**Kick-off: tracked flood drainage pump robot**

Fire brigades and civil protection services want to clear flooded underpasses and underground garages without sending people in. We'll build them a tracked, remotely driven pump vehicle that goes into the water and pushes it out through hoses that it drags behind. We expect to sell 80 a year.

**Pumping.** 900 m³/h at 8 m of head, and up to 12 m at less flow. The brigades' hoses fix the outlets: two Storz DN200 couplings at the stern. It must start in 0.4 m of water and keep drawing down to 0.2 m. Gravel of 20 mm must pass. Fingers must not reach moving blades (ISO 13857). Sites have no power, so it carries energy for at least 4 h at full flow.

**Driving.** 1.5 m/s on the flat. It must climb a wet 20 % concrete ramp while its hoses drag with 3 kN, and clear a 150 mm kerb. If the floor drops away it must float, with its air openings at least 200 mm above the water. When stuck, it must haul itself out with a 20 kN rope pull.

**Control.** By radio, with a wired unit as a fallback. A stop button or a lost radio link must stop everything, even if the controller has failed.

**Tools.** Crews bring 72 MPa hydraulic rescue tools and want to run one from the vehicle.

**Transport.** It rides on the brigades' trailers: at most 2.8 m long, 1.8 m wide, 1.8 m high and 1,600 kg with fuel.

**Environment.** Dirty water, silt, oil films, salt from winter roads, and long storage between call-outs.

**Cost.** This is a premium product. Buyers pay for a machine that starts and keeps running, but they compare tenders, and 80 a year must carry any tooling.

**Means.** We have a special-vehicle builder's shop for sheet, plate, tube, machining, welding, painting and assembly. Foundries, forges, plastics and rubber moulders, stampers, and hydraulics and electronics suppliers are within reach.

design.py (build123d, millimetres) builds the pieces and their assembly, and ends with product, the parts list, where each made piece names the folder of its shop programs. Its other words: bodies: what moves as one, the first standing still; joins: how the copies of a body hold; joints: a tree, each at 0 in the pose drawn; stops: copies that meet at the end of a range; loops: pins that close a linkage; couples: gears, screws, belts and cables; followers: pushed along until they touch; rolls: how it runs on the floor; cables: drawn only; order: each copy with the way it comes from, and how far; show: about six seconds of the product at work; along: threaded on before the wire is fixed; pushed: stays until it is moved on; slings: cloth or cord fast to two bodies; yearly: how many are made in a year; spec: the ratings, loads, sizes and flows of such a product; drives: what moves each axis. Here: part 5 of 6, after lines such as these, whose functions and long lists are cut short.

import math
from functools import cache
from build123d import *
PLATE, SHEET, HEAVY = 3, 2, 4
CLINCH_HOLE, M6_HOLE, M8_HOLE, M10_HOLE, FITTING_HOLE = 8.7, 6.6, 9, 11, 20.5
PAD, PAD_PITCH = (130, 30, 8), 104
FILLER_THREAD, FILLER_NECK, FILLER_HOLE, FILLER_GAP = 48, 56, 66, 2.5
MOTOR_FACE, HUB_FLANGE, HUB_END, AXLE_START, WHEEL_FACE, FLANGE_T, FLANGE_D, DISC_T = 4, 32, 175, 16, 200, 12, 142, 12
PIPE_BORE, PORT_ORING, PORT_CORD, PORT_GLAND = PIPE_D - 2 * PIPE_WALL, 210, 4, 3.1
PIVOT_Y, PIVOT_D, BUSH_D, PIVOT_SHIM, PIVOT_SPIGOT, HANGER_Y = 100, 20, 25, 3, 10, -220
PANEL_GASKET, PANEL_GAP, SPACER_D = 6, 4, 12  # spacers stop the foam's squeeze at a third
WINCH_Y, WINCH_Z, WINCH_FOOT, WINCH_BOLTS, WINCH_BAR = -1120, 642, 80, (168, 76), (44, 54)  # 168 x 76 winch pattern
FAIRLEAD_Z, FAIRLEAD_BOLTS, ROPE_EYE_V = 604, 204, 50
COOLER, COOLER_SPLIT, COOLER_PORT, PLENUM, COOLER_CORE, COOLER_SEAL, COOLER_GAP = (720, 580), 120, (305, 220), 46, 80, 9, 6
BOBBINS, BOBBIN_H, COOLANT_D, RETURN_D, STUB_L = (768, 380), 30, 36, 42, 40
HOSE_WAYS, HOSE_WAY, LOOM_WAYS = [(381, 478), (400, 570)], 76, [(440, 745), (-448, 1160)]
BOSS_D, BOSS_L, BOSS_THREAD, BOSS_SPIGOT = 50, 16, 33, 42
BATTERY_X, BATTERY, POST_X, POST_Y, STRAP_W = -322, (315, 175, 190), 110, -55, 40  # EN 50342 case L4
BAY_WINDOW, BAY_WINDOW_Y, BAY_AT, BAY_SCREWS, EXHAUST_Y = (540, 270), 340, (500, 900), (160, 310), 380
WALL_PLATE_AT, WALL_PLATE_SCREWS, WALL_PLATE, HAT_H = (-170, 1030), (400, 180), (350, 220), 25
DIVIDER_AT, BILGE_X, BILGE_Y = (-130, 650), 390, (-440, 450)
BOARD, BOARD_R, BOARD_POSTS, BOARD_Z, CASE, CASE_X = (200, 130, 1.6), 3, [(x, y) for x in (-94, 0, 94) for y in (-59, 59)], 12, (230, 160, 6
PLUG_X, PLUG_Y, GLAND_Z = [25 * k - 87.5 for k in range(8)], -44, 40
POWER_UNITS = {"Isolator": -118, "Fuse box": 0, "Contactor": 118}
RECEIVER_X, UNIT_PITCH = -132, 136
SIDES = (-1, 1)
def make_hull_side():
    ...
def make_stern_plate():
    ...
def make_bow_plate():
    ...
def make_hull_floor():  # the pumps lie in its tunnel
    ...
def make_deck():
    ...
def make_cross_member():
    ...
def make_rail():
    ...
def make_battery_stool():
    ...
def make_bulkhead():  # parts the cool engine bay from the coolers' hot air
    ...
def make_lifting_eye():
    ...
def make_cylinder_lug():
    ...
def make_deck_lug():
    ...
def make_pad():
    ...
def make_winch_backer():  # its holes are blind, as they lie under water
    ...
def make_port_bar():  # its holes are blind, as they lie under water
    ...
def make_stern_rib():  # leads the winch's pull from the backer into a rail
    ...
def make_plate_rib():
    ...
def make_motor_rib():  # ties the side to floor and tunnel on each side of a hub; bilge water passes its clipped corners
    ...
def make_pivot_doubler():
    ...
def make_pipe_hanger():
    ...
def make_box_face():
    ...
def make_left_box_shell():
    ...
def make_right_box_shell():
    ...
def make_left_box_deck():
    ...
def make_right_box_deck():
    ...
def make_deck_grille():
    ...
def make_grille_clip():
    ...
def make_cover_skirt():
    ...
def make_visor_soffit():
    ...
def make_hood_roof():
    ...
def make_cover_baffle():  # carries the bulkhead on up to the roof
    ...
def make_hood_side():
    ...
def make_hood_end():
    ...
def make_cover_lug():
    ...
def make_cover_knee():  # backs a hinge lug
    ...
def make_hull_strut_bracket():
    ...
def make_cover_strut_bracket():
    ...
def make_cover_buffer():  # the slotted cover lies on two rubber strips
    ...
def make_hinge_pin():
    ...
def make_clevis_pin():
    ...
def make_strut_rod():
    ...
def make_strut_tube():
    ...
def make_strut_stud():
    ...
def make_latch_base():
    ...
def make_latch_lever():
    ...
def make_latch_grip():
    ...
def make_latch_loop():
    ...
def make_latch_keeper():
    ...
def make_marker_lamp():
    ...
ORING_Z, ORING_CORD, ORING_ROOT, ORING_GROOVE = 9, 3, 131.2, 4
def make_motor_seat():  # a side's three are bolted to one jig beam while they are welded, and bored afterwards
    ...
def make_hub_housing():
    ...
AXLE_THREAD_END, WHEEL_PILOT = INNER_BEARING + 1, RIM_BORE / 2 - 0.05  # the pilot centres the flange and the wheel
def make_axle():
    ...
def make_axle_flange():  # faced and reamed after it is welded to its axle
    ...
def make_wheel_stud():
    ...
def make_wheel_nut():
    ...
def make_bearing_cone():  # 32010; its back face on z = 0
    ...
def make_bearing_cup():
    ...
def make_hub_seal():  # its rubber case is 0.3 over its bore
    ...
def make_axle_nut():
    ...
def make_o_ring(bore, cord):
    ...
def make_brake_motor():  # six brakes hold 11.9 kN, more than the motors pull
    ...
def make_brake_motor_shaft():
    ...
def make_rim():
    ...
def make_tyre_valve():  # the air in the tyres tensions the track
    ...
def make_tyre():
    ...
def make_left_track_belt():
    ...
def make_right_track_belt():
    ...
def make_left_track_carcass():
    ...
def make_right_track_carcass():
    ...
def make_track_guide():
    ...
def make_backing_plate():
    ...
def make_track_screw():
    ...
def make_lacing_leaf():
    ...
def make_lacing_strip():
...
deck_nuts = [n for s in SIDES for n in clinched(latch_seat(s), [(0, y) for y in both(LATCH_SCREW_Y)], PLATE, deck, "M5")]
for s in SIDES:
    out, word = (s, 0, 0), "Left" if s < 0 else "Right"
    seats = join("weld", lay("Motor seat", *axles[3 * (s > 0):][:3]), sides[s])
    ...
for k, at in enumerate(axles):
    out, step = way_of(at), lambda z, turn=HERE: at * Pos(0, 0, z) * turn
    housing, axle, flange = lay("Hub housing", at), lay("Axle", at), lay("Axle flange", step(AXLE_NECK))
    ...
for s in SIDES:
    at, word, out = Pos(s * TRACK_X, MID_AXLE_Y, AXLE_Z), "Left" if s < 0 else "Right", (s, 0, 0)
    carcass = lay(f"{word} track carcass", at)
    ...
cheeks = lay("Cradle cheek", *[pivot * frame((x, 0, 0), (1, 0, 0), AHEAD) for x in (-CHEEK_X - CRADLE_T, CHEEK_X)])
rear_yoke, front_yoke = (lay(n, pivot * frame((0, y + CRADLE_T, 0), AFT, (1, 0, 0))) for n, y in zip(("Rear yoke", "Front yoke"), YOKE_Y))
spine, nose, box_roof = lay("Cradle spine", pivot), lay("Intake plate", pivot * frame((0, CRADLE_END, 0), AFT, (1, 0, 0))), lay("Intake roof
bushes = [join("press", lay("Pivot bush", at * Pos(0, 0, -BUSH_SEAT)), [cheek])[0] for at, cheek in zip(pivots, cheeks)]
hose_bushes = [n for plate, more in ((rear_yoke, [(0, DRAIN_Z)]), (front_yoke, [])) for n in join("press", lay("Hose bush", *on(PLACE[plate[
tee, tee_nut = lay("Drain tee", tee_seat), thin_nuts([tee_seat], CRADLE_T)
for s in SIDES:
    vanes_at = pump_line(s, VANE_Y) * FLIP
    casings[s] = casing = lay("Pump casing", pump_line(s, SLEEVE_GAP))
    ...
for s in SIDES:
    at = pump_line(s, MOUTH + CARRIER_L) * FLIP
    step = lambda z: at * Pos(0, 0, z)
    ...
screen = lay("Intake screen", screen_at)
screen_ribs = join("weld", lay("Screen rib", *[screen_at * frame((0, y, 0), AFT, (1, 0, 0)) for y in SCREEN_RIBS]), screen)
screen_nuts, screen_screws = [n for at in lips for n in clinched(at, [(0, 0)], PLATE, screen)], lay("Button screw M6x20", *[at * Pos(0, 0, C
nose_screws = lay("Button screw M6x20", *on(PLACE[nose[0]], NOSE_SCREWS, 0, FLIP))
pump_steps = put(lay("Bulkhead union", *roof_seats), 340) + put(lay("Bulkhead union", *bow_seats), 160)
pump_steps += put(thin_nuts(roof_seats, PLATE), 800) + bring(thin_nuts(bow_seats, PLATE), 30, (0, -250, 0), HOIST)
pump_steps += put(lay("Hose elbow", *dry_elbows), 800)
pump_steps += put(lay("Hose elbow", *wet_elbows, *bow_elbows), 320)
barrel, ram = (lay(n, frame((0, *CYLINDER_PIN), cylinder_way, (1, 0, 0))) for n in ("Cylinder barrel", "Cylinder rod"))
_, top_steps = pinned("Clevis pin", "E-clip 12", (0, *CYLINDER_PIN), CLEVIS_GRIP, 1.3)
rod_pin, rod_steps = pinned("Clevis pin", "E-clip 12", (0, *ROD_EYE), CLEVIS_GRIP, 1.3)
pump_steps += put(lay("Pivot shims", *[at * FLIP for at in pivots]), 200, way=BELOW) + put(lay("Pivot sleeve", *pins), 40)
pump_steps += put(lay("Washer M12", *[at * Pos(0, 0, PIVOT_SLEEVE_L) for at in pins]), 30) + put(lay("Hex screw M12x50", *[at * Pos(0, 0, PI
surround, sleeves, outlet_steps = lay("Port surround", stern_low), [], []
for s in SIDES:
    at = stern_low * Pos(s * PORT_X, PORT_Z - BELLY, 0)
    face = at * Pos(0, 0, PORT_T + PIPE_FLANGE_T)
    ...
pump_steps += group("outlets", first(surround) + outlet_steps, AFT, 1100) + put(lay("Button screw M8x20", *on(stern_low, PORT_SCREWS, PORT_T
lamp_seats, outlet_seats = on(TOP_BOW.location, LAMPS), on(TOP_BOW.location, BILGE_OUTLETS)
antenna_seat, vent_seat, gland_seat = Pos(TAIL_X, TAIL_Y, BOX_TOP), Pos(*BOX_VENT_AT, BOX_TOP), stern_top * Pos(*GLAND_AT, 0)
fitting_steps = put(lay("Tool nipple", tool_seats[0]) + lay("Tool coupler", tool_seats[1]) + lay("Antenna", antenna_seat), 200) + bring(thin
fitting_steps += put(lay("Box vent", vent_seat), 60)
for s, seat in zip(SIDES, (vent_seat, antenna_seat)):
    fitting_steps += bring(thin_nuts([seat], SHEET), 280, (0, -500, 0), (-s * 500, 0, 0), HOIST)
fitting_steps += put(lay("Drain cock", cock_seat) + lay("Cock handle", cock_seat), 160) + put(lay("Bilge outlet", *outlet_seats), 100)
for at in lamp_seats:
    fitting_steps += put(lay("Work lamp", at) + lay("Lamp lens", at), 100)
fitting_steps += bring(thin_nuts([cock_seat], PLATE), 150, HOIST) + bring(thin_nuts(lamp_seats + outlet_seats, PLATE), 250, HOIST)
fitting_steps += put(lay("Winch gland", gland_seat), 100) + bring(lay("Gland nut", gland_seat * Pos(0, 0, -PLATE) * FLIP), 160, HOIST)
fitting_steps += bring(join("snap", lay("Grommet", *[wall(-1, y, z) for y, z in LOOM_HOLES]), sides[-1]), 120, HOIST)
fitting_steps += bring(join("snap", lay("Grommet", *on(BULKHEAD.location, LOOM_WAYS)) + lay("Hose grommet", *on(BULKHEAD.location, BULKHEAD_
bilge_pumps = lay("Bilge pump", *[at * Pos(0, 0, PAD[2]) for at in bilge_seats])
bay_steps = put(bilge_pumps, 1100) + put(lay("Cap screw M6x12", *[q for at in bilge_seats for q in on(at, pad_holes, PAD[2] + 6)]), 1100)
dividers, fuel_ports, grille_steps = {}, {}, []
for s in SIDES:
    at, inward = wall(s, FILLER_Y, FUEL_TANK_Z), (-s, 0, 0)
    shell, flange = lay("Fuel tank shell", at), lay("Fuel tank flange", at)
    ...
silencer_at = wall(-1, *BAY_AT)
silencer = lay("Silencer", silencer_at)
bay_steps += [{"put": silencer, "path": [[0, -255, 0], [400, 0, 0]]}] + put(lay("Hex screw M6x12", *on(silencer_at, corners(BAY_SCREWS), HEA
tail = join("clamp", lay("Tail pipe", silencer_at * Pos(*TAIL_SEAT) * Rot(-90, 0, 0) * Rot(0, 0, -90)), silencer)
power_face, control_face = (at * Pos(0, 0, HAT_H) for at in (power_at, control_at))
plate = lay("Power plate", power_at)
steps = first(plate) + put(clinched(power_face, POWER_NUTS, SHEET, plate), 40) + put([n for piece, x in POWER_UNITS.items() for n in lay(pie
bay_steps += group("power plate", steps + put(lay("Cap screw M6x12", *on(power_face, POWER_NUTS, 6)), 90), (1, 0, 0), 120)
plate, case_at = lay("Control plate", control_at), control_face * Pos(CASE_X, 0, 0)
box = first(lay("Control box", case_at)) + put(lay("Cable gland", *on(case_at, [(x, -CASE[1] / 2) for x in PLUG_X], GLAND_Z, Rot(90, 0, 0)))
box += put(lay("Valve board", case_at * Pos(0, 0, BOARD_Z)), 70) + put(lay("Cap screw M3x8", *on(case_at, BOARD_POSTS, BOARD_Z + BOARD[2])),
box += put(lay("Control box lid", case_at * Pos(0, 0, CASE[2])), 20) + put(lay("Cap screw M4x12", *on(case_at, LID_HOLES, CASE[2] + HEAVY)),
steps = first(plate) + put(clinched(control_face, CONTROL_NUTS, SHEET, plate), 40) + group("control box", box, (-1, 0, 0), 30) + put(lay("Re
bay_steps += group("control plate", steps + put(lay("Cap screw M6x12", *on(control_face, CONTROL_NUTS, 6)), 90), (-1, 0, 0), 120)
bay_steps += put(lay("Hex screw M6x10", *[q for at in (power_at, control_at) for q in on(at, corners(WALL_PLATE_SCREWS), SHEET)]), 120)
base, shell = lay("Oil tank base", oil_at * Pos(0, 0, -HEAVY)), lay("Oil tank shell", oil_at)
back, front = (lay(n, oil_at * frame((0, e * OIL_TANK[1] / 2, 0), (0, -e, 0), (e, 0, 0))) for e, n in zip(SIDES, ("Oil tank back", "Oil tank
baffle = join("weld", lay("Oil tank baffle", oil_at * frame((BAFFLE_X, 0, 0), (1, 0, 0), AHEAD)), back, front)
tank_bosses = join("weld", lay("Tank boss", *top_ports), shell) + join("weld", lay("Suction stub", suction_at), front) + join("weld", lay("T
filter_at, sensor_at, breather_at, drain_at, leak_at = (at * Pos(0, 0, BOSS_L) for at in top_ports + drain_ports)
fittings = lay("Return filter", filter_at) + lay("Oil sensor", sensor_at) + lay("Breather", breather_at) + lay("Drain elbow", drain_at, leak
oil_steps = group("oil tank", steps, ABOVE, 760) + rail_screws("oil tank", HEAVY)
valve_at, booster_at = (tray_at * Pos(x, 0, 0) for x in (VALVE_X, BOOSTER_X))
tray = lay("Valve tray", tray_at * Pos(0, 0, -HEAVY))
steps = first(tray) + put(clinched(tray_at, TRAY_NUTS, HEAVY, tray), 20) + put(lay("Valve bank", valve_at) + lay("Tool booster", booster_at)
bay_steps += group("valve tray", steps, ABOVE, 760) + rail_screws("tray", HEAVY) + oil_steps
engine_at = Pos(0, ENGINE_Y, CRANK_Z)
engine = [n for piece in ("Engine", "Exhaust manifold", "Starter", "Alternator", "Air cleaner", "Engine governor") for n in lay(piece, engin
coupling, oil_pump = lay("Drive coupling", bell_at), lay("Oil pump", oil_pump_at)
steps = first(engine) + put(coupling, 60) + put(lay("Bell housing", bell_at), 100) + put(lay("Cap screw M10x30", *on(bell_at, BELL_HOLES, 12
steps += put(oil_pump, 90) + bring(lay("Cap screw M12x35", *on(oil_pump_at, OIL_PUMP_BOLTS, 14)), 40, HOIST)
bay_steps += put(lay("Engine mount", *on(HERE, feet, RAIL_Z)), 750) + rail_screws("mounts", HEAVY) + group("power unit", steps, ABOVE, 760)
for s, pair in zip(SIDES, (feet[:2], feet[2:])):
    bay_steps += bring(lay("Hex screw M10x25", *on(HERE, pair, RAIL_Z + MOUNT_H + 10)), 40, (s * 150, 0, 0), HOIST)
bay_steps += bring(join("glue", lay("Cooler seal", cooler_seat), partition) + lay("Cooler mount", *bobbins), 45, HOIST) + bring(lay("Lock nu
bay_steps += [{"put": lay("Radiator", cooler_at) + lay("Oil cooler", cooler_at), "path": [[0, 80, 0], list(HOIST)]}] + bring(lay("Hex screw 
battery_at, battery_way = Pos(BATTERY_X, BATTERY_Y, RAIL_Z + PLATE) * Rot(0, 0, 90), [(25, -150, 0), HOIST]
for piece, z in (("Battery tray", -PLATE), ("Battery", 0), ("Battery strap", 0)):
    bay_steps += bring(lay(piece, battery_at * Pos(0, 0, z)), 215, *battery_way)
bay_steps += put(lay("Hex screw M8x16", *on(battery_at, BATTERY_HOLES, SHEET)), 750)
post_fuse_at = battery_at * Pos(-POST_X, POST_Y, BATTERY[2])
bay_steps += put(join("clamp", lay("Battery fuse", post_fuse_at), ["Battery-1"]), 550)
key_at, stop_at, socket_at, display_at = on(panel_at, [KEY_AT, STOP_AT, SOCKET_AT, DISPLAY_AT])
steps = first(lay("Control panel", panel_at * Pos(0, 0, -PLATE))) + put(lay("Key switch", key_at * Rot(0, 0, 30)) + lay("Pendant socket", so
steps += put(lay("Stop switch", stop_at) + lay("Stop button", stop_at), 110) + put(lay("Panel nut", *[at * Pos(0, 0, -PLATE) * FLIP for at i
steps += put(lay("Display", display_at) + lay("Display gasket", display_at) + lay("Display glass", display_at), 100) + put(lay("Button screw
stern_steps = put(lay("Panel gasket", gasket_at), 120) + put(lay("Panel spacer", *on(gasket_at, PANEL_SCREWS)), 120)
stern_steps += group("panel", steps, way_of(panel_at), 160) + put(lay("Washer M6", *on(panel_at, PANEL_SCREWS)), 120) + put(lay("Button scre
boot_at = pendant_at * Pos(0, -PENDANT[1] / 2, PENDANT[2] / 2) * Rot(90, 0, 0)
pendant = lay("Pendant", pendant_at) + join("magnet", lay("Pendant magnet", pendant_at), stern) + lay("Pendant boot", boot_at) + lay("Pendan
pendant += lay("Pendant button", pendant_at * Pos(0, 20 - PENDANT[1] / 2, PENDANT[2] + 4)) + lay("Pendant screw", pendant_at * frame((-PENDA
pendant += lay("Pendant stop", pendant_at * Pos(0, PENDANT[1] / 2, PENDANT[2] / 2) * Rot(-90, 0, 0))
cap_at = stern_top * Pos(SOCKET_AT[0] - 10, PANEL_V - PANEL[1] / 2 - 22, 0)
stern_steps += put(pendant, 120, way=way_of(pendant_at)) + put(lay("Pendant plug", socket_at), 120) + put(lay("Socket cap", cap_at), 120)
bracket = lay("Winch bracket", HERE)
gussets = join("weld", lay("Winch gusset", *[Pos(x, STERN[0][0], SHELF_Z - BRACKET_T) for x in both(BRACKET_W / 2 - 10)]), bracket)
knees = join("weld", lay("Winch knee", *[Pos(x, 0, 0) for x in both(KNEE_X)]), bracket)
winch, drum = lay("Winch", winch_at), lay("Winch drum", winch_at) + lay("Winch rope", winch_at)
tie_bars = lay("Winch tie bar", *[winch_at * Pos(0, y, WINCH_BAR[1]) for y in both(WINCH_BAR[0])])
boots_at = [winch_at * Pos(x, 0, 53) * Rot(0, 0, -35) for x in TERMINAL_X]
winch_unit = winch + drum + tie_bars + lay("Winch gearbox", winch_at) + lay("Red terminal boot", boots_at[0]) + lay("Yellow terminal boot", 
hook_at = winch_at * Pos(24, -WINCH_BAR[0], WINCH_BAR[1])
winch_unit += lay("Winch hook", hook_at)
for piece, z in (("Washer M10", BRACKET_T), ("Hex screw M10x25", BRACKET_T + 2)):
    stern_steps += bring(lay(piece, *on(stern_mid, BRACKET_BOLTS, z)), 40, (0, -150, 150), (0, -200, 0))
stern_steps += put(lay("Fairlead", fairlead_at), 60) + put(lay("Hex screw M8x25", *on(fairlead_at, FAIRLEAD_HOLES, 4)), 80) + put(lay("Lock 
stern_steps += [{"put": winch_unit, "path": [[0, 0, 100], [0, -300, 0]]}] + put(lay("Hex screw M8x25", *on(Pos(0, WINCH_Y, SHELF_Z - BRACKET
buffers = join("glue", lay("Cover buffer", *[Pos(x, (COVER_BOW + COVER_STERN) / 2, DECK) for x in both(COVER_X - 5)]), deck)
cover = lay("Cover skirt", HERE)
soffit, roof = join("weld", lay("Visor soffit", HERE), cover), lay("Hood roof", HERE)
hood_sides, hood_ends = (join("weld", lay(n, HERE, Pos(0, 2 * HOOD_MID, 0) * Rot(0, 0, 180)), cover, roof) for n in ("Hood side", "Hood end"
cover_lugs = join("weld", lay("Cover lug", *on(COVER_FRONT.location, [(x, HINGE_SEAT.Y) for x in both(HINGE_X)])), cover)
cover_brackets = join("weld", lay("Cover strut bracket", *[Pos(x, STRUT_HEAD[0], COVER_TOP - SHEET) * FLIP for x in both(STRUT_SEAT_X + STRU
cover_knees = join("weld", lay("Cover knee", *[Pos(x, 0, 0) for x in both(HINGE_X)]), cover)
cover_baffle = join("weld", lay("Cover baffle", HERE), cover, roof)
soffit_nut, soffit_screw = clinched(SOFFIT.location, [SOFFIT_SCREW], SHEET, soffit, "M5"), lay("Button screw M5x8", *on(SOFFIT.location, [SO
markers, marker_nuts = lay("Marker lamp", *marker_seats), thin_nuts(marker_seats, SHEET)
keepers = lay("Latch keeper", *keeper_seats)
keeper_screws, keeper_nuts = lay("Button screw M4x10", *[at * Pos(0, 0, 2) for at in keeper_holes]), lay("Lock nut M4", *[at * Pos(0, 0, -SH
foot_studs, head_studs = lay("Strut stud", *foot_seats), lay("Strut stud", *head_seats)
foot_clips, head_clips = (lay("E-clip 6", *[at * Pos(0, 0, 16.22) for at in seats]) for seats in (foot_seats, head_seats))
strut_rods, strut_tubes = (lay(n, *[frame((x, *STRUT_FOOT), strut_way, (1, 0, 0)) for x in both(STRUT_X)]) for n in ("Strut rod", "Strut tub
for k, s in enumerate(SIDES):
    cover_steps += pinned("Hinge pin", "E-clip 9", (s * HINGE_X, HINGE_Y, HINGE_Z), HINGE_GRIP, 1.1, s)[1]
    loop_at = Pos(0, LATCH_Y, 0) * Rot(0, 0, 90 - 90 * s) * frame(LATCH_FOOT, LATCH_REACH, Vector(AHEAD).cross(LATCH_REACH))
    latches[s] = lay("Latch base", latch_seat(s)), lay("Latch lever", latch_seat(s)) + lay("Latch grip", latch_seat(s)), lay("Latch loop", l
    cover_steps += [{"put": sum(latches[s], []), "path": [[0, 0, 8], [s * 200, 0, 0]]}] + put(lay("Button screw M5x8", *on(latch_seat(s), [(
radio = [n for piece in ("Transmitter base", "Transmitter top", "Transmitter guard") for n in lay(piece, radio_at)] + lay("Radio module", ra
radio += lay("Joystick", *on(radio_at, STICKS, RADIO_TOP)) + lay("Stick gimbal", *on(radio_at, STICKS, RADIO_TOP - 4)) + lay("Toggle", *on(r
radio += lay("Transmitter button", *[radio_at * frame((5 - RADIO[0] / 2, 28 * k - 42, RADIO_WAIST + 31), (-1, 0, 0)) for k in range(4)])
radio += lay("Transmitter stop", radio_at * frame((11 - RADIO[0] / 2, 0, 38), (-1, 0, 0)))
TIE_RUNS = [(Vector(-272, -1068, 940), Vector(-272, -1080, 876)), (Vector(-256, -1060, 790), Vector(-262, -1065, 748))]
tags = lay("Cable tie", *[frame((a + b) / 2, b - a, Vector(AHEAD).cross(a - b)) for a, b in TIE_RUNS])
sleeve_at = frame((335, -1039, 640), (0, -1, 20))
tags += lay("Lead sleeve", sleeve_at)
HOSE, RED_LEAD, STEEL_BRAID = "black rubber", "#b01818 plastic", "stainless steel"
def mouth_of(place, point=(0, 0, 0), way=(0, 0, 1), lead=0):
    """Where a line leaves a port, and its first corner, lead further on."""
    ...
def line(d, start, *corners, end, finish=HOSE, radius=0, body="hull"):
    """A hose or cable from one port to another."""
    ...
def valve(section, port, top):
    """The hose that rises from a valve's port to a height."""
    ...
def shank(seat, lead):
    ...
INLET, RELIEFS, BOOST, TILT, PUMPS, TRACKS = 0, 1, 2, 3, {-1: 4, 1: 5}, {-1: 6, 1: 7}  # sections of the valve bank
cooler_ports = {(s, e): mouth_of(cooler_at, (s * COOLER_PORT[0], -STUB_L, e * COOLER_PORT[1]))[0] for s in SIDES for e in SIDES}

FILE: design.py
# ---- Engine: exhaust, coolant and fuel
line(46, mouth_of(engine_at, EXHAUST_MOUTH), end=mouth_of(silencer_at, (EXHAUST_Y - BAY_AT[0], 0, 30)), finish=STEEL_BRAID)
for port, e in zip(COOLANT_PORTS, SIDES):
    line(COOLANT_D, mouth_of(engine_at, port, (-1, 0, 0), COOLER_PORT[0] + port[0]), end=[cooler_ports[-1, e]])
senders = {(s, e): mouth_of(fuel_ports[s], (0, 8 * e, 34), lead=45) for s in SIDES for e in SIDES}
inlets = [mouth_of(engine_at, port, (1, 0, 0), 45 + 14 * k) for k, port in enumerate(FUEL_INLETS)]
balance_z, spill_z = (senders[-1, e][0].Z for e in SIDES)
line(8, senders[-1, -1], (-379, -520, balance_z), (379, -520, balance_z), end=senders[1, -1])
line(8, senders[1, 1], (379, -540, 800), (456, -440, 840), (456, 60, 840), (260, 120, 840), end=inlets[0])
line(8, senders[-1, 1], (-379, -505, spill_z), (400, -505, spill_z), (466, -440, 826), (466, 70, 826), (274, 150, 826), end=inlets[1])

# ---- Bilge hoses, to the outlets high in the bow
for at, outlet in zip(bilge_seats, outlet_seats):
    s, start, goal = math.copysign(1, at.position.X), mouth_of(at, (BILGE_MOUTH[0], 0, PAD[2] + BILGE_MOUTH[2]), lead=246), shank(outlet, 90)
    lane = s * (BILGE_X + 21 * (at.position.Y < 0))
    line(19, start, *([(s * BILGE_X, 40, 549), (lane, 200, 549)] if at.position.Y < 0 else []), (lane, 700, 549), (goal[0].X, 950, 549), end=goal)

# ---- Winch rope, from the drum through the fairlead to the parked hook; chain of the socket's cap
hook_eye = (hook_at * Pos(*HOOK_EYE)).position
line(6, [(hook_eye.X, WINCH_Y + 6, WINCH_Z - 49)], (hook_eye.X, WINCH_Y - 30, WINCH_Z - 49), (hook_eye.X, WINCH_Y - 66, FAIRLEAD_Z), (hook_eye.X, hook_eye.Y - 46, FAIRLEAD_Z), (hook_eye.X, hook_eye.Y - 46, hook_eye.Z - 10), end=mouth_of(hook_at, (0, HOOK_EYE[1] - 19, HOOK_EYE[2] - 3)), finish="#74787a paint")
line(2, mouth_of(socket_at, (-4, -18, 2)), end=mouth_of(cap_at, (0, 18, 10)), finish=STEEL_BRAID)

# ---- Electrics. Supply rails:
#   B+ 12 V from the 80 Ah battery, through the 300 A fuse on its post and the isolator: starter (250 A), winch contactor (200 A), fuse box (60 A main fuse).
#     The 60 A alternator charges through the 80 A fuse on the post. The return is the engine's block, and from there the contactor and the fuse box.
#   Switched 12 V, 15 A, from the fuse box through the start switch, the stop button, the pendant's two relays and the receiver's two stop relays, all in series: the valve board and
#     all its coils. Any stop button, a torn pendant lead or a lost radio link thus centres every valve, sets the brakes, stops the engine and opens the winch contactor,
#     whatever the controller does. The receiver is fed ahead of its relays; the start switch's pendant position cuts it off and bridges them.
#     The pendant's relays are in the fuse box. Their coils are fed from the stop button through the pendant's own, or through the socket's cap, and the
#     feed returns in the stop button's cable.
#   5 V 0.5 A, on the valve board: controller, CAN and sensors.
#   Valve board: J5 supply; J2 and J3 the six valve sections, two coils of 1.8 A each, one MOSFET a coil (tracks with their brakes, pumps, tilt, booster);
#     J1 CAN to the radio receiver; J8 panel (display on CAN, pendant, start contact); J7 oil, fuel and valve-bank pressure sensors; J4 engine (stop solenoid, coolant and oil-pressure
#     sensors, and CAN to the governor, which takes the set speed and reports the true one); J6 relay coils in the fuse box, whose contacts feed the start
#     solenoid, the governor with its glow plugs (3 A, and 36 A before a start), lamps (3 A), bilge pumps (12 A) and winch contactor.
#     No two of its plugs are alike, and J1, J4 and J8 each have a TVS array on the CAN pair.
ISOLATOR_AT, FUSES_AT, CONTACTOR_AT = (power_face * Pos(x, 0, 0) for x in POWER_UNITS.values())


def above(unit, x, z, top):
    """The lead that rises from the top of a unit on the wall to a height."""
    return mouth_of(unit, (x, 54, z), AHEAD, top - WALL_PLATE_AT[1] - 54)


def below(unit, x, z, low):
    return mouth_of(unit, (x, -54, z), AFT, WALL_PLATE_AT[1] - 54 - low)


def plug(k, low):
    """The cable from a plug of the valve board, down through its gland to a height."""
    return mouth_of(case_at, (PLUG_X[k], PLUG_Y, BOARD_Z + BOARD[2]), lead=GLAND_Z - BOARD_Z - BOARD[2]) + [(case_at * Pos(PLUG_X[k], low - WALL_PLATE_AT[1], GLAND_Z)).position]


plus, minus = mouth_of(post_fuse_at, (0, 0, POST_FUSE[1]), lead=44), mouth_of(battery_at, (POST_X, POST_Y, BATTERY[2] + 18), lead=126)
line(12, plus, (-450, 90, 828), (-450, 90, 1170), end=above(ISOLATOR_AT, -20, 14, 1170), finish=RED_LEAD)
line(12, minus, end=[(-125, *tuple(minus[1])[1:])])
line(8, mouth_of(engine_at, (200, 526, 280), AFT, 500), (-215, -14, 1060), end=mouth_of(post_fuse_at, (-25, 0, POST_FUSE[1] / 2), (-1, 0, 0), 39), finish=RED_LEAD)
line(12, above(ISOLATOR_AT, 20, 34, 1140), (-250, 40, 1140), (-225, 60, 838), end=mouth_of(engine_at, (-150, 200, 58), AFT, 60), finish=RED_LEAD)
line(12, below(ISOLATOR_AT, -20, 34, 936), end=below(CONTACTOR_AT, 25, 34, 936), finish=RED_LEAD)
line(8, mouth_of(ISOLATOR_AT, (35, 0, 22)), end=mouth_of(FUSES_AT, (-65, 0, 22)), finish=RED_LEAD)
line(12, mouth_of(CONTACTOR_AT, (40, -20, 30), (1, 0, 0), 60), (-200, 150, 940), end=mouth_of(engine_at, (-125, 150, 160), (-1, 0, 0)))
for d, y in ((5, 0), (8, -24)):  # the contactor's coils, and the fuse box's return
    line(d, mouth_of(FUSES_AT, (65, y, 22)), end=mouth_of(CONTACTOR_AT, (-40, y, 22)))
winch_leads = [[(-276, -1070, 708)], [(-260, -1056, 710), (-278, -1058, 640), (-250, -1080, 555), (-175, -1040, 560), (-222, -1022, 708)]]
for k, e in enumerate(SIDES):
    gland = [(gland_seat * Pos(x, 5.2 * e, z)).position for x, z in ((0, -110), (0, GLAND_RISE + GLAND_R), (GLAND_R + GLAND_NOSE + 40 + 6 * e, GLAND_RISE + GLAND_R))]
    top = 1158 + 14 * k
    tied = [p + Vector(e * (WINCH_LEAD_D + 1) / 2, 0, 0) for a, b in TIE_RUNS for p in (a, (a + b) / 2, b)]
    line(WINCH_LEAD_D, above(CONTACTOR_AT, 24 * e, 38, top), (-385 + 12 * e, -200, top), (-352, -720, top + 6 * e), *gland, (6 * e - 272, -1038, 1034), *tied, *winch_leads[k], end=mouth_of(boots_at[k], (-38, 0, TERMINAL_Z - 53), (-1, 0, 0), 30 * k), radius=GLAND_R)
pendant_lead = [(-85, -1116, 1015), (-66, -1087, 905), (-44, -1048, 790), (-20, -1025, 715), (150, -1020, 680), (165, -1030, 480), (30, -1110, 480), (138, -1125, 381), (340, -1140, 250), (345, -1100, 330), (230, -1060, 400)]
line(LEAD_D, mouth_of(socket_at, (0, 0, PLUG_END), lead=40), *pendant_lead, end=mouth_of(sleeve_at, way=BACK, lead=80), radius=200)
line(LEAD_D, mouth_of(sleeve_at, (0, 0, LEAD_SLEEVE_L), lead=38), end=mouth_of(boot_at, (0, 0, 96), lead=50), radius=200)

# Valve board: receiver, valves, engine, supply and relay coils, sensors and panel
receiver_at = control_face * Pos(RECEIVER_X, 0, 0)
line(7, plug(0, 890), end=below(receiver_at, 20, 30, 890))
for k, section in ((1, PUMPS[1]), (2, TILT)):
    line(7, plug(k, 868), end=mouth_of(valve_at, (95, valve_port(section, 0)[1] - 8, 82), lead=868 - valve_at.position.Z - 82))
line(7, plug(3, 835), (390, -150, 835), (260, 0, 880), end=mouth_of(engine_at, GOVERNOR_PLUGS[0], AFT, 50))
for k, x in ((4, 20), (5, -20)):
    y = WALL_PLATE_AT[0] - CASE_X - PLUG_X[k]
    line(7, plug(k, 895), (360, y, 895), (360, y, 1185), (-300, WALL_PLATE_AT[0] + x, 1185), end=above(FUSES_AT, x, 30, 1185))
line(7, plug(6, 875), (380, -360, 875), (380, -500, 1090), end=mouth_of(sensor_at, (0, 0, 36), lead=50))
line(7, plug(7, 895), (412, -480, 895), (390, -840, 1020), end=mouth_of(display_at, (0, -30, -36), BACK, 50))
line(5, mouth_of(socket_at, (0, 0, -52), BACK, 30), end=mouth_of(display_at, (-50, -20, -36), BACK, 46))
line(4, mouth_of(key_at, (0, -7, -52), BACK, 40), end=mouth_of(display_at, (-50, 0, -36), BACK, 56))  # the start contact
line(5, mouth_of(key_at, (5, 0, -52), BACK, 25), end=mouth_of(stop_at, (-5, 0, -52), BACK, 25), finish=RED_LEAD)
line(4, mouth_of(stop_at, (0, -7, -52), BACK, 20), end=mouth_of(socket_at, (0, 7, -52), BACK, 20))  # to the pendant's stop button and back
for at, x, u, top in ((key_at, -4, -6, 1196), (stop_at, 4, 6, 1204)):  # the switched rail: out to the start switch, back from the stop button
    line(5, above(FUSES_AT, u, 34, top), (-418, -640, top), (-260, -760, top), end=mouth_of(at, (x, 0, -52), BACK, 70), finish=RED_LEAD)
for s in SIDES:
    line(5, mouth_of(sensor_at, (14 * s, 0, 24), (s, 0, 0), 30), (s * 100, -600, 1027), (s * 445, -560, 1027 - 20 * s), end=mouth_of(fuel_ports[s], (0, 17, 14), AHEAD, 60))
line(5, mouth_of(sensor_at, (0, 14, 24), AHEAD, 170), end=valve(RELIEFS, 1, 1027))  # the pressure sensor
line(4, mouth_of(receiver_at, (-28, 30, 14), (-1, 0, 0), 60), (440, 230, 1010), (520, 300, 1010), (560, 700, 1100), end=shank(antenna_seat, 54))

# Fuse box: start solenoid, governor, receiver with its stop relays, lamps and bilge pumps
line(5, below(FUSES_AT, 50, 8, 900), (-444, 20, 900), (-200, 200, 900), end=mouth_of(engine_at, (-150, 240, 80), lead=40))
line(8, above(FUSES_AT, 54, 30, 1194), (150, 40, 1194), end=mouth_of(engine_at, GOVERNOR_PLUGS[1], AFT, 70))
line(7, above(FUSES_AT, 38, 30, 1194), end=above(receiver_at, 0, 30, 1194))
for k, seat in enumerate(lamp_seats):
    line(5, above(FUSES_AT, -55 + 12 * k, 24, 1214 - 6 * k), (-436, 0, 1214 - 6 * k), (-436, 400, 1200 - 8 * k), *[(LOOM_WAYS[1][0], y, LOOM_WAYS[1][1] + 4 - 8 * k) for y in (560, 920)], end=shank(seat, 60))
bilge_leads = [[], [(-444, 380, 780)], [(-430, -470, 740), (380, -470, 725)], [(-430, -482, 726), (444, -482, 735), (444, -250, 770), (444, 100, 770), (390, 380, 790)]]

for at, via, x, low in zip(bilge_seats, bilge_leads, (-56, 30, -42, -28), (840, 780, 820, 800)):
    line(5, below(FUSES_AT, x, 8, low), *via, end=mouth_of(at, (0, 0, PAD[2] + 102), lead=340))

if __name__ == "__main__":
    assembly = Compound(children=[
        *[at * make_hull_floor() for at in AT["Hull floor"]],  # Hull floor
        *[at * make_hull_side() for at in AT["Hull side"]],  # Hull side
        *[at * make_stern_plate() for at in AT["Stern plate"]],  # Stern plate
        *[at * make_bow_plate() for at in AT["Bow plate"]],  # Bow plate
        *[at * make_deck() for at in AT["Deck"]],  # Deck
        *[at * make_cross_member() for at in AT["Cross member"]],  # Cross member
        *[at * make_rail() for at in AT["Rail"]],  # Rail
        *[at * make_bulkhead() for at in AT["Bulkhead"]],  # Bulkhead
        *[at * make_battery_stool() for at in AT["Battery stool"]],  # Battery stool
        *[at * make_stern_rib() for at in AT["Stern rib"]],  # Stern rib
        *[at * make_winch_backer() for at in AT["Winch backer"]],  # Winch backer
        *[at * make_port_bar() for at in AT["Port bar"]],  # Port bar
        *[at * make_plate_rib() for at in AT["Plate rib"]],  # Plate rib
        *[at * make_pipe_hanger() for at in AT["Pipe hanger"]],  # Pipe hanger
        *[at * make_pivot_boss() for at in AT["Pivot boss"]],  # Pivot boss
        *[at * make_pivot_doubler() for at in AT["Pivot doubler"]],  # Pivot doubler
        *[at * make_motor_rib() for at in AT["Motor rib"]],  # Motor rib
        *[at * make_pad() for at in AT["Pad"]],  # Pad
        *[at * make_lifting_eye() for at in AT["Lifting eye"]],  # Lifting eye
        *[at * make_cylinder_lug() for at in AT["Cylinder lug"]],  # Cylinder lug
        *[at * make_cylinder_guard() for at in AT["Cylinder guard"]],  # Cylinder guard
        *[at * make_deck_lug() for at in AT["Deck lug"]],  # Deck lug
        *[at * make_motor_seat() for at in AT["Motor seat"]],  # Motor seat
        *[at * make_hull_strut_bracket() for at in AT["Hull strut bracket"]],  # Hull strut bracket
        *[at * make_left_box_shell() for at in AT["Left box shell"]],  # Left box shell
        *[at * make_left_box_deck() for at in AT["Left box deck"]],  # Left box deck
        *[at * make_box_face() for at in AT["Box face"]],  # Box face
        *[at * make_right_box_shell() for at in AT["Right box shell"]],  # Right box shell
        *[at * make_right_box_deck() for at in AT["Right box deck"]],  # Right box deck
        *[at * make_hub_housing() for at in AT["Hub housing"]],  # Hub housing
        *[at * make_axle() for at in AT["Axle"]],  # Axle
        *[at * make_axle_flange() for at in AT["Axle flange"]],  # Axle flange
        *[at * make_wheel_stud() for at in AT["Wheel stud"]],  # Wheel stud
        *[at * make_wheel_nut() for at in AT["Wheel nut"]],  # Wheel nut
        *[at * make_bearing_cone() for at in AT["Bearing cone"]],  # Bearing cone
        *[at * make_bearing_cup() for at in AT["Bearing cup"]],  # Bearing cup
        *[at * make_hub_seal() for at in AT["Hub seal"]],  # Hub seal
        *[at * make_o_ring(ORING_ROOT, ORING_CORD) for at in AT["Hub O-ring"]],  # Hub O-ring
        *[at * make_axle_nut() for at in AT["Axle nut"]],  # Axle nut
        *[at * make_brake_motor() for at in AT["Brake motor"]],  # Brake motor
        *[at * make_brake_motor_shaft() for at in AT["Brake motor shaft"]],  # Brake motor shaft
        *[at * make_rim() for at in AT["Rim"]],  # Rim
        *[at * make_tyre() for at in AT["Tyre"]],  # Tyre
        *[at * make_tyre_valve() for at in AT["Tyre valve"]],  # Tyre valve
        *[at * make_left_track_carcass() for at in AT["Left track carcass"]],  # Left track carcass
        *[at * make_right_track_carcass() for at in AT["Right track carcass"]],  # Right track carcass
        *[at * make_left_track_belt() for at in AT["Left track belt"]],  # Left track belt
        *[at * make_track_guide() for at in AT["Track guide"]],  # Track guide
        *[at * make_backing_plate() for at in AT["Backing plate"]],  # Backing plate
        *[at * make_track_screw() for at in AT["Track screw"]],  # Track screw
        *[at * make_lacing_strip() for at in AT["Lacing strip"]],  # Lacing strip
        *[at * make_lacing_leaf() for at in AT["Lacing leaf"]],  # Lacing leaf
        *[at * make_lacing_pin() for at in AT["Lacing pin"]],  # Lacing pin
        *[at * make_right_track_belt() for at in AT["Right track belt"]],  # Right track belt
        *[at * make_cradle_cheek() for at in AT["Cradle cheek"]],  # Cradle cheek
        *[at * make_rear_yoke() for at in AT["Rear yoke"]],  # Rear yoke
        *[at * make_front_yoke() for at in AT["Front yoke"]],  # Front yoke
        *[at * make_cradle_spine() for at in AT["Cradle spine"]],  # Cradle spine
        *[at * make_pivot_bush() for at in AT["Pivot bush"]],  # Pivot bush
        *[at * make_washer(PIVOT_D + 0.1, 28, PIVOT_SHIM) for at in AT["Pivot shims"]],  # Pivot shims
        *[at * make_hose_bush() for at in AT["Hose bush"]],  # Hose bush
        *[at * make_pivot_sleeve() for at in AT["Pivot sleeve"]],  # Pivot sleeve
        *[at * make_pump_casing() for at in AT["Pump casing"]],  # Pump casing
        *[at * make_mouth_flange() for at in AT["Mouth flange"]],  # Mouth flange
        *[at * make_diffuser_hub() for at in AT["Diffuser hub"]],  # Diffuser hub
        *[at * make_diffuser_vane() for at in AT["Diffuser vane"]],  # Diffuser vane
        *[at * make_intake_screen() for at in AT["Intake screen"]],  # Intake screen
        *[at * make_screen_rib() for at in AT["Screen rib"]],  # Screen rib
        *[at * make_intake_plate() for at in AT["Intake plate"]],  # Intake plate
        *[at * make_intake_roof() for at in AT["Intake roof"]],  # Intake roof
        *[at * make_bearing_carrier() for at in AT["Bearing carrier"]],  # Bearing carrier
        *[at * make_pump_shaft() for at in AT["Pump shaft"]],  # Pump shaft
        *[at * make_front_bearing_inner() for at in AT["Front bearing inner"]],  # Front bearing inner
        *[at * make_rear_bearing_inner() for at in AT["Rear bearing inner"]],  # Rear bearing inner
        *[at * make_front_bearing_outer() for at in AT["Front bearing outer"]],  # Front bearing outer
        *[at * make_rear_bearing_outer() for at in AT["Rear bearing outer"]],  # Rear bearing outer
        *[at * make_circlip() for at in AT["Circlip"]],  # Circlip
        *[at * make_seal_sleeve() for at in AT["Seal sleeve"]],  # Seal sleeve
        *[at * make_impeller_key() for at in AT["Impeller key"]],  # Impeller key
        *[at * make_impeller() for at in AT["Impeller"]],  # Impeller
        *[at * make_seal_seat() for at in AT["Seal seat"]],  # Seal seat
        *[at * make_seal_cup() for at in AT["Seal cup"]],  # Seal cup
        *[at * make_seal_ring() for at in AT["Seal ring"]],  # Seal ring
        *[at * make_diffuser_cap() for at in AT["Diffuser cap"]],  # Diffuser cap
        *[at * make_o_ring(SHAFT_ORING, SMALL_CORD) for at in AT["Shaft O-ring"]],  # Shaft O-ring
        *[at * make_o_ring(FLANGE_ORING, SMALL_CORD) for at in AT["Flange O-ring"]],  # Flange O-ring
        *[at * make_pump_motor() for at in AT["Pump motor"]],  # Pump motor
        *[at * make_pump_motor_shaft() for at in AT["Pump motor shaft"]],  # Pump motor shaft
        *[at * make_bulkhead_union() for at in AT["Bulkhead union"]],  # Bulkhead union
        *[at * make_drain_tee() for at in AT["Drain tee"]],  # Drain tee
        *[at * make_hose_elbow() for at in AT["Hose elbow"]],  # Hose elbow
        *[at * make_cylinder_barrel() for at in AT["Cylinder barrel"]],  # Cylinder barrel
        *[at * make_cylinder_rod() for at in AT["Cylinder rod"]],  # Cylinder rod
        *[at * make_clevis_pin() for at in AT["Clevis pin"]],  # Clevis pin
        *[at * make_port_surround() for at in AT["Port surround"]],  # Port surround
        *[at * make_discharge_pipe() for at in AT["Discharge pipe"]],  # Discharge pipe
        *[at * make_port_flange() for at in AT["Port flange"]],  # Port flange
        *[at * make_coupling_shank() for at in AT["Coupling shank"]],  # Coupling shank
        *[at * make_coupling_head() for at in AT["Coupling head"]],  # Coupling head
        *[at * make_coupling_seal() for at in AT["Coupling seal"]],  # Coupling seal
        *[at * make_coupling_catch() for at in AT["Coupling catch"]],  # Coupling catch
        *[at * make_o_ring(PORT_ORING, PORT_CORD) for at in AT["Port O-ring"]],  # Port O-ring
        *[at * make_pump_sleeve() for at in AT["Pump sleeve"]],  # Pump sleeve
        *[at * make_shell_clamp() for at in AT["Shell clamp"]],  # Shell clamp
        *[at * make_tool_nipple() for at in AT["Tool nipple"]],  # Tool nipple
        *[at * make_tool_coupler() for at in AT["Tool coupler"]],  # Tool coupler
        *[at * make_antenna() for at in AT["Antenna"]],  # Antenna
        *[at * make_box_vent() for at in AT["Box vent"]],  # Box vent
        *[at * make_drain_cock() for at in AT["Drain cock"]],  # Drain cock
        *[at * make_cock_handle() for at in AT["Cock handle"]],  # Cock handle
        *[at * make_bilge_outlet() for at in AT["Bilge outlet"]],  # Bilge outlet
        *[at * make_work_lamp() for at in AT["Work lamp"]],  # Work lamp
        *[at * make_lamp_lens() for at in AT["Lamp lens"]],  # Lamp lens
        *[at * make_winch_gland() for at in AT["Winch gland"]],  # Winch gland
        *[at * make_gland_nut() for at in AT["Gland nut"]],  # Gland nut
        *[at * make_grommet() for at in AT["Grommet"]],  # Grommet
        *[at * make_hose_grommet() for at in AT["Hose grommet"]],  # Hose grommet
        *[at * make_filler_grommet() for at in AT["Filler grommet"]],  # Filler grommet
        *[at * make_bilge_pump() for at in AT["Bilge pump"]],  # Bilge pump
        *[at * make_fuel_tank_shell() for at in AT["Fuel tank shell"]],  # Fuel tank shell
        *[at * make_fuel_tank_flange() for at in AT["Fuel tank flange"]],  # Fuel tank flange
        *[at * make_fuel_tank_end() for at in AT["Fuel tank end"]],  # Fuel tank end
        *[at * make_tank_boss() for at in AT["Tank boss"]],  # Tank boss
        *[at * make_filler_boss() for at in AT["Filler boss"]],  # Filler boss
        *[at * make_fuel_sender() for at in AT["Fuel sender"]],  # Fuel sender
        *[at * make_fuel_filler() for at in AT["Fuel filler"]],  # Fuel filler
        *[at * make_silencer() for at in AT["Silencer"]],  # Silencer
        *[at * make_flow_divider() for at in AT["Flow divider"]],  # Flow divider
        *[at * make_deck_grille() for at in AT["Deck grille"]],  # Deck grille
        *[at * make_grille_clip() for at in AT["Grille clip"]],  # Grille clip
        *[at * make_oil_cooler() for at in AT["Oil cooler"]],  # Oil cooler
        *[at * make_tail_pipe() for at in AT["Tail pipe"]],  # Tail pipe
        *[at * make_power_plate() for at in AT["Power plate"]],  # Power plate
        *[at * make_isolator() for at in AT["Isolator"]],  # Isolator
        *[at * make_fuse_box() for at in AT["Fuse box"]],  # Fuse box
        *[at * make_contactor() for at in AT["Contactor"]],  # Contactor
        *[at * make_control_plate() for at in AT["Control plate"]],  # Control plate
        *[at * make_control_box() for at in AT["Control box"]],  # Control box
        *[at * make_cable_gland() for at in AT["Cable gland"]],  # Cable gland
        *[at * make_valve_board() for at in AT["Valve board"]],  # Valve board
        *[at * make_control_box_lid() for at in AT["Control box lid"]],  # Control box lid
        *[at * make_receiver() for at in AT["Receiver"]],  # Receiver
        *[at * make_oil_tank_base() for at in AT["Oil tank base"]],  # Oil tank base
        *[at * make_oil_tank_baffle() for at in AT["Oil tank baffle"]],  # Oil tank baffle
        *[at * make_oil_tank_shell() for at in AT["Oil tank shell"]],  # Oil tank shell
        *[at * make_oil_tank_back() for at in AT["Oil tank back"]],  # Oil tank back
        *[at * make_oil_tank_front() for at in AT["Oil tank front"]],  # Oil tank front
        *[at * make_suction_stub() for at in AT["Suction stub"]],  # Suction stub
        *[at * make_return_filter() for at in AT["Return filter"]],  # Return filter
        *[at * make_oil_sensor() for at in AT["Oil sensor"]],  # Oil sensor
        *[at * make_breather() for at in AT["Breather"]],  # Breather
        *[at * make_drain_elbow() for at in AT["Drain elbow"]],  # Drain elbow
        *[at * make_valve_tray() for at in AT["Valve tray"]],  # Valve tray
        *[at * make_valve_bank() for at in AT["Valve bank"]],  # Valve bank
        *[at * make_tool_booster() for at in AT["Tool booster"]],  # Tool booster
        *[at * make_engine() for at in AT["Engine"]],  # Engine
        *[at * make_exhaust_manifold() for at in AT["Exhaust manifold"]],  # Exhaust manifold
        *[at * make_starter() for at in AT["Starter"]],  # Starter
        *[at * make_alternator() for at in AT["Alternator"]],  # Alternator
        *[at * make_air_cleaner() for at in AT["Air cleaner"]],  # Air cleaner
        *[at * make_engine_fan() for at in AT["Engine fan"]],  # Engine fan
        *[at * make_engine_governor() for at in AT["Engine governor"]],  # Engine governor
        *[at * make_drive_coupling() for at in AT["Drive coupling"]],  # Drive coupling
        *[at * make_oil_pump() for at in AT["Oil pump"]],  # Oil pump
        *[at * make_bell_housing() for at in AT["Bell housing"]],  # Bell housing
        *[at * make_engine_mount() for at in AT["Engine mount"]],  # Engine mount
        *[at * make_radiator() for at in AT["Radiator"]],  # Radiator
        *[at * make_cooler_mount() for at in AT["Cooler mount"]],  # Cooler mount
        *[at * make_cooler_seal() for at in AT["Cooler seal"]],  # Cooler seal
        *[at * make_battery_tray() for at in AT["Battery tray"]],  # Battery tray
        *[at * make_battery() for at in AT["Battery"]],  # Battery
        *[at * make_battery_strap() for at in AT["Battery strap"]],  # Battery strap
        *[at * make_battery_fuse() for at in AT["Battery fuse"]],  # Battery fuse
        *[at * make_control_panel() for at in AT["Control panel"]],  # Control panel
        *[at * make_key_switch() for at in AT["Key switch"]],  # Key switch
        *[at * make_pendant_socket() for at in AT["Pendant socket"]],  # Pendant socket
        *[at * make_stop_switch() for at in AT["Stop switch"]],  # Stop switch
        *[at * make_stop_button() for at in AT["Stop button"]],  # Stop button
        *[at * make_panel_nut() for at in AT["Panel nut"]],  # Panel nut
        *[at * make_display() for at in AT["Display"]],  # Display
        *[at * make_display_gasket() for at in AT["Display gasket"]],  # Display gasket
        *[at * make_display_glass() for at in AT["Display glass"]],  # Display glass
        *[at * make_panel_gasket() for at in AT["Panel gasket"]],  # Panel gasket
        *[at * make_washer(6.4, SPACER_D, PANEL_GAP) for at in AT["Panel spacer"]],  # Panel spacer
        *[at * make_pendant() for at in AT["Pendant"]],  # Pendant
        *[at * make_pendant_magnet() for at in AT["Pendant magnet"]],  # Pendant magnet
        *[at * make_pendant_boot() for at in AT["Pendant boot"]],  # Pendant boot
        *[at * make_pendant_screw() for at in AT["Pendant screw"]],  # Pendant screw
        *[at * make_lead_sleeve() for at in AT["Lead sleeve"]],  # Lead sleeve
        *[at * make_cable_tie() for at in AT["Cable tie"]],  # Cable tie
        *[at * make_pendant_button() for at in AT["Pendant button"]],  # Pendant button
        *[at * make_pendant_stop() for at in AT["Pendant stop"]],  # Pendant stop
        *[at * make_pendant_plug() for at in AT["Pendant plug"]],  # Pendant plug
        *[at * make_socket_cap() for at in AT["Socket cap"]],  # Socket cap
        *[at * make_winch_bracket() for at in AT["Winch bracket"]],  # Winch bracket
        *[at * make_winch_gusset() for at in AT["Winch gusset"]],  # Winch gusset
        *[at * make_winch_knee() for at in AT["Winch knee"]],  # Winch knee
        *[at * make_winch() for at in AT["Winch"]],  # Winch
        *[at * make_winch_drum() for at in AT["Winch drum"]],  # Winch drum
        *[at * make_winch_rope() for at in AT["Winch rope"]],  # Winch rope
        *[at * make_winch_tie_bar() for at in AT["Winch tie bar"]],  # Winch tie bar
        *[at * make_winch_gearbox() for at in AT["Winch gearbox"]],  # Winch gearbox
        *[at * make_terminal_boot() for at in AT["Red terminal boot"]],  # Red terminal boot
        *[at * make_terminal_boot() for at in AT["Yellow terminal boot"]],  # Yellow terminal boot
        *[at * make_winch_hook() for at in AT["Winch hook"]],  # Winch hook
        *[at * make_fairlead() for at in AT["Fairlead"]],  # Fairlead
        *[at * make_cover_buffer() for at in AT["Cover buffer"]],  # Cover buffer
        *[at * make_cover_skirt() for at in AT["Cover skirt"]],  # Cover skirt
        *[at * make_visor_soffit() for at in AT["Visor soffit"]],  # Visor soffit
        *[at * make_hood_roof() for at in AT["Hood roof"]],  # Hood roof
        *[at * make_hood_side() for at in AT["Hood side"]],  # Hood side
        *[at * make_hood_end() for at in AT["Hood end"]],  # Hood end
        *[at * make_cover_lug() for at in AT["Cover lug"]],  # Cover lug
        *[at * make_cover_strut_bracket() for at in AT["Cover strut bracket"]],  # Cover strut bracket
        *[at * make_cover_knee() for at in AT["Cover knee"]],  # Cover knee
        *[at * make_cover_baffle() for at in AT["Cover baffle"]],  # Cover baffle
        *[at * make_marker_lamp() for at in AT["Marker lamp"]],  # Marker lamp
        *[at * make_latch_keeper() for at in AT["Latch keeper"]],  # Latch keeper
        *[at * make_strut_stud() for at in AT["Strut stud"]],  # Strut stud
        *[at * make_strut_rod() for at in AT["Strut rod"]],  # Strut rod
        *[at * make_strut_tube() for at in AT["Strut tube"]],  # Strut tube
        *[at * make_hinge_pin() for at in AT["Hinge pin"]],  # Hinge pin
        *[at * make_latch_base() for at in AT["Latch base"]],  # Latch base
        *[at * make_latch_lever() for at in AT["Latch lever"]],  # Latch lever
        *[at * make_latch_grip() for at in AT["Latch grip"]],  # Latch grip
        *[at * make_latch_loop() for at in AT["Latch loop"]],  # Latch loop
        *[at * make_transmitter_base() for at in AT["Transmitter base"]],  # Transmitter base
        *[at * make_transmitter_top() for at in AT["Transmitter top"]],  # Transmitter top
        *[at * make_transmitter_guard() for at in AT["Transmitter guard"]],  # Transmitter guard
        *[at * make_radio_module() for at in AT["Radio module"]],  # Radio module

        *[at * make_joystick() for at in AT["Joystick"]],  # Joystick
        *[at * make_stick_gimbal() for at in AT["Stick gimbal"]],  # Stick gimbal
        *[at * make_toggle() for at in AT["Toggle"]],  # Toggle
        *[at * make_transmitter_button() for at in AT["Transmitter button"]],  # Transmitter button
        *[at * make_transmitter_stop() for at in AT["Transmitter stop"]],  # Transmitter stop
        *[at * make_screw("ISO7380", 4, 10) for at in AT["Button screw M4x10"]],  # Button screw M4x10
        *[at * make_screw("ISO7380", 5, 14) for at in AT["Button screw M5x14"]],  # Button screw M5x14
        *[at * make_screw("ISO7380", 5, 8) for at in AT["Button screw M5x8"]],  # Button screw M5x8
        *[at * make_screw("ISO7380", 6, 20) for at in AT["Button screw M6x20"]],  # Button screw M6x20
        *[at * make_screw("ISO7380", 8, 20) for at in AT["Button screw M8x20"]],  # Button screw M8x20
        *[at * make_screw("ISO4762", 10, 30) for at in AT["Cap screw M10x30"]],  # Cap screw M10x30
        *[at * make_screw("ISO4762", 12, 35) for at in AT["Cap screw M12x35"]],  # Cap screw M12x35
        *[at * make_screw("ISO4762", 3, 8) for at in AT["Cap screw M3x8"]],  # Cap screw M3x8
        *[at * make_screw("ISO4762", 4, 12) for at in AT["Cap screw M4x12"]],  # Cap screw M4x12
        *[at * make_screw("ISO4762", 6, 12) for at in AT["Cap screw M6x12"]],  # Cap screw M6x12
        *[at * make_screw("ISO4762", 6, 16) for at in AT["Cap screw M6x16"]],  # Cap screw M6x16
        *[at * make_screw("ISO4762", 8, 30) for at in AT["Cap screw M8x30"]],  # Cap screw M8x30
        *[at * make_screw("ISO4762", 8, 35) for at in AT["Cap screw M8x35"]],  # Cap screw M8x35
        *[at * make_clinch_nut(5, 6.4, 8.7, 2) for at in AT["Clinch nut M5"]],  # Clinch nut M5
        *[at * make_clinch_nut(6, CLINCH_HOLE, 11, 4) for at in AT["Clinch nut M6"]],  # Clinch nut M6
        *[at * make_e_clip(12, 23, 1.3) for at in AT["E-clip 12"]],  # E-clip 12
        *[at * make_e_clip(6, 12, 0.7) for at in AT["E-clip 6"]],  # E-clip 6
        *[at * make_e_clip(9, 18.5, 1.1) for at in AT["E-clip 9"]],  # E-clip 9
        *[at * make_screw("ISO4017", 10, 25) for at in AT["Hex screw M10x25"]],  # Hex screw M10x25
        *[at * make_screw("ISO4017", 12, 50) for at in AT["Hex screw M12x50"]],  # Hex screw M12x50
        *[at * make_screw("ISO4017", 6, 10) for at in AT["Hex screw M6x10"]],  # Hex screw M6x10
        *[at * make_screw("ISO4017", 6, 12) for at in AT["Hex screw M6x12"]],  # Hex screw M6x12
        *[at * make_screw("ISO4017", 8, 12) for at in AT["Hex screw M8x12"]],  # Hex screw M8x12
        *[at * make_screw("ISO4017", 8, 16) for at in AT["Hex screw M8x16"]],  # Hex screw M8x16
        *[at * make_screw("ISO4017", 8, 25) for at in AT["Hex screw M8x25"]],  # Hex screw M8x25
        *[at * make_nut(20, 18, 6) for at in AT["Lock nut M20"]],  # Lock nut M20
        *[at * make_nut(4, 3.2, 1.8) for at in AT["Lock nut M4"]],  # Lock nut M4
        *[at * make_nut(8, 6.8, 2.4) for at in AT["Lock nut M8"]],  # Lock nut M8
        *[at * make_nut(20, 10) for at in AT["Thin nut M20"]],  # Thin nut M20
        *[at * make_nut(8, 4) for at in AT["Thin nut M8"]],  # Thin nut M8
        *[at * make_nut(8, 6.8) for at in AT["Nut M8"]],  # Nut M8
        *[at * make_washer(10.5, 20, 2) for at in AT["Washer M10"]],  # Washer M10
        *[at * make_washer(6.4, 12, 1.6) for at in AT["Washer M6"]],  # Washer M6
        *[at * make_washer(13, 24, 2.5) for at in AT["Washer M12"]],  # Washer M12
        *[at * make_washer(21, 37, 3) for at in AT["Washer M20"]],  # Washer M20
    ])


def made(folder, material, finish, *threads):
    return {"folder": folder, "material": material, "finish": finish} | ({"threads": list(threads)} if threads else {})


def bought(name, finish, material, grams=None, threads=(), **more):
    return {"bought": name, "finish": finish, "material": material} | ({"grams": grams} if grams else {}) | ({"threads": list(threads)} if threads else {}) | more


def thread(male, d, pitch, z0, z1, points=((0, 0),), plane=Plane.XY):
    return [{"male": male, "d": d, "pitch": pitch, "from": list(plane.from_local_coords((x, y, z0))), "to": list(plane.from_local_coords((x, y, z1)))} for x, y in points]


YELLOW, BLACK, GREY, ZINC, BRIGHT = "#e3bd0b paint", "#26282b paint", "#4a4d52 paint", "zinc steel", "stainless steel"
RUBBER, PLASTIC, RED, ORANGE = "black rubber", "black plastic", "#d3261c plastic", "#ee6a22 plastic"
S235, S355, DC01, INOX, STEEL, ALLOY = "mild steel S235", "structural steel S355", "steel DC01", "stainless steel 304", "steel", "aluminium"
M20_SHANK, M22_BARREL, M33_TAIL = thread(True, 20, 1.5, 0, -SHANK), thread(True, 22, 1.5, 0, -14), thread(True, BOSS_THREAD, 2, 0, -14)
BRAKE_MOTOR = "orbital hydraulic motor 250 cm3 175 bar, SAE A, splined shaft, with spring-applied brake 640 N m"
PUMP_MOTOR, CYLINDER = "hydraulic gear motor 22 cm3 210 bar with case drain, SAE A", "hydraulic cylinder 32/18 x 190 with lock valve"
WINCH, ENGINE = "electric winch 20 kN: motor 12 V 1400 W, planetary gearbox, load brake, 20 m of rope and hook", "turbo diesel engine 48 kW at 2400 rpm, water-cooled, with CAN governor, glow plugs, starter and 60 A alternator"
REMOTE, STORZ, LATCH = "radio remote control transmitter with battery", "Storz DN200 fixed hose coupling", "adjustable toggle latch"
HAND_UNIT, STRUT, FACE = "wired pendant with six buttons, a latching stop button with 2 NC and a holding magnet", "gas strut 650 N, 260 stroke", "mechanical face seal 32 x 52, silicon carbide"
TAPER, SCREEN, STOP, LAMP = "tapered roller bearing 32010, 50 x 80 x 20", "CAN display 7 inch 12 V 6 W", "emergency stop switch 22 mm, 2 NC 16 A", "LED work lamp 12 V 18 W"
LACING, COCK = "hinged belt lacing 300 mm", "drain cock M20 with bonded seal"
COOLERS = "combination cooler with fan shroud: water 38 kW, oil 16 kW at 120 L/min"
THRUST, RADIAL = "angular contact ball bearing 7207 B-2RS, 35 x 72 x 17", "ball bearing 6207-2RS, 35 x 72 x 17"

PIECES = {
    "Hull floor": made("hull_floor", S235, YELLOW),
    "Hull side": made("hull_side", S235, YELLOW),
    "Stern plate": made("stern_plate", S235, YELLOW),
    "Bow plate": made("bow_plate", S235, YELLOW),
    "Deck": made("deck", S235, YELLOW),
    "Cross member": made("cross_member", S235, YELLOW),
    "Rail": made("rail", S235, YELLOW),
    "Bulkhead": made("bulkhead", S235, YELLOW),
    "Battery stool": made("battery_stool", S235, YELLOW),
    "Winch backer": made("winch_backer", S355, YELLOW),
    "Stern rib": made("stern_rib", S355, YELLOW),
    "Plate rib": made("plate_rib", S235, YELLOW),
    "Motor rib": made("motor_rib", S235, YELLOW),
    "Port bar": made("port_bar", S235, YELLOW),
    "Pivot doubler": made("pivot_doubler", S235, YELLOW),
    "Pipe hanger": made("pipe_hanger", S235, YELLOW),
    "Pivot boss": made("pivot_boss", S355, YELLOW),
    "Pad": made("pad", S235, YELLOW),
    "Lifting eye": made("lifting_eye", S355, YELLOW),
    "Cylinder lug": made("cylinder_lug", S235, YELLOW),
    "Cylinder guard": made("cylinder_guard", S235, YELLOW),
    "Deck lug": made("deck_lug", S235, YELLOW),
    "Motor seat": made("motor_seat", S355, YELLOW),
    "Hull strut bracket": made("hull_strut_bracket", S235, YELLOW),
    "Left box shell": made("left_box_shell", S235, YELLOW),
    "Right box shell": made("right_box_shell", S235, YELLOW),
    "Left box deck": made("left_box_deck", S235, YELLOW),
    "Right box deck": made("right_box_deck", S235, YELLOW),
    "Box face": made("box_face", S235, YELLOW),
    "Deck grille": made("deck_grille", DC01, GREY),
    "Grille clip": made("grille_clip", DC01, GREY),
    "Tail pipe": made("tail_pipe", INOX, "#55504c paint"),
    "Cover skirt": made("cover_skirt", DC01, GREY),
    "Visor soffit": made("visor_soffit", DC01, GREY),
    "Hood roof": made("hood_roof", DC01, GREY),
    "Hood side": made("hood_side", DC01, GREY),
    "Hood end": made("hood_end", DC01, GREY),
    "Cover lug": made("cover_lug", S235, GREY),
    "Cover strut bracket": made("cover_strut_bracket", S235, GREY),
    "Cover knee": made("cover_knee", S235, GREY),
    "Cover baffle": made("cover_baffle", DC01, GREY),
    "Cover buffer": made("cover_buffer", "rubber EPDM", RUBBER),
    "Hinge pin": made("hinge_pin", "stainless steel 303", BRIGHT),
    "Clevis pin": made("clevis_pin", "stainless steel 303", BRIGHT),
    "Hub housing": made("hub_housing", "ductile iron", BLACK),
    "Axle": made("axle", S355, ZINC, *thread(True, 48, 1.5, AXLE_START, AXLE_THREAD_END)),
    "Axle flange": made("axle_flange", S355, ZINC),
    "Rim": made("rim", "aluminium A356", ALLOY),
    "Left track belt": made("left_track_belt", "rubber NR", RUBBER),
    "Right track belt": made("right_track_belt", "rubber NR", RUBBER),
    "Track guide": made("track_guide", "HDPE", "#333333 plastic"),
    "Backing plate": made("backing_plate", DC01, BLACK),
    "Port surround": made("port_surround", S235, "#17181a paint"),
    "Discharge pipe": made("discharge_pipe", S235, "#17181a paint"),
    "Port flange": made("port_flange", S235, "#17181a paint"),
    "Cradle cheek": made("cradle_cheek", S235, BLACK),
    "Rear yoke": made("rear_yoke", S235, BLACK),
    "Front yoke": made("front_yoke", S235, BLACK),
    "Cradle spine": made("cradle_spine", S235, BLACK),
    "Pivot sleeve": made("pivot_sleeve", "stainless steel 303", BRIGHT),
    "Pump casing": made("pump_casing", INOX, BRIGHT),
    "Mouth flange": made("mouth_flange", INOX, BRIGHT),
    "Diffuser hub": made("diffuser_hub", INOX, BRIGHT),
    "Diffuser vane": made("diffuser_vane", INOX, BRIGHT),
    "Intake screen": made("intake_screen", S235, BLACK),
    "Intake plate": made("intake_plate", S235, BLACK),
    "Intake roof": made("intake_roof", S235, BLACK),
    "Bearing carrier": made("bearing_carrier", "aluminium A356", BLACK),
    "Pump shaft": made("pump_shaft", "stainless steel 316", BRIGHT, *thread(True, 20, 1.5, SHAFT_END, SHAFT_NECK + 3)),
    "Seal sleeve": made("seal_sleeve", "stainless steel 316", BRIGHT),
    "Impeller": made("impeller", INOX, BRIGHT),
    "Winch bracket": made("winch_bracket", S355, BLACK),
    "Winch gusset": made("winch_gusset", S355, BLACK),
    "Winch knee": made("winch_knee", S355, BLACK),
    "Panel gasket": made("panel_gasket", "foam", RUBBER),  # closed-cell EPDM
    "Control panel": made("control_panel", "aluminium 5052-H32", "#33363d paint"),
    "Tank boss": made("tank_boss", S235, BLACK, *thread(False, BOSS_THREAD, 2, BOSS_L, -SHEET)),
    "Filler boss": made("filler_boss", S235, BLACK, *thread(False, FILLER_THREAD, 2, BOSS_L, -SHEET)),
    "Fuel tank shell": made("fuel_tank_shell", DC01, BLACK),
    "Fuel tank end": made("fuel_tank_end", DC01, BLACK),
    "Fuel tank flange": made("fuel_tank_flange", S235, BLACK),
    "Oil tank shell": made("oil_tank_shell", DC01, BLACK),
    "Oil tank back": made("oil_tank_back", DC01, BLACK),
    "Oil tank front": made("oil_tank_front", DC01, BLACK),
    "Oil tank base": made("oil_tank_base", S235, BLACK),
    "Oil tank baffle": made("oil_tank_baffle", DC01, STEEL),
    "Suction stub": made("suction_stub", S235, BLACK),
    "Valve tray": made("valve_tray", S235, BLACK),
    "Battery tray": made("battery_tray", S235, BLACK),
    "Battery strap": made("battery_strap", DC01, BLACK),
    "Power plate": made("power_plate", DC01, BLACK),
    "Control plate": made("control_plate", DC01, BLACK),
    "Valve board": made("valve_board", "FR4", "green plastic"),
    "Screen rib": made("screen_rib", S235, BLACK),
    "Brake motor": bought(BRAKE_MOTOR, BLACK, "cast iron", 10500),
    "Brake motor shaft": bought(BRAKE_MOTOR, STEEL, STEEL, 700),
    "Bearing cone": bought(TAPER, STEEL, STEEL, 240),
    "Bearing cup": bought(TAPER, STEEL, STEEL, 130),
    "Hub seal": bought("cassette shaft seal 60 x 85 x 12", RUBBER, "rubber NBR"),
    "Hub O-ring": {"bought": "ORING 131x3", "material": "rubber NBR"},
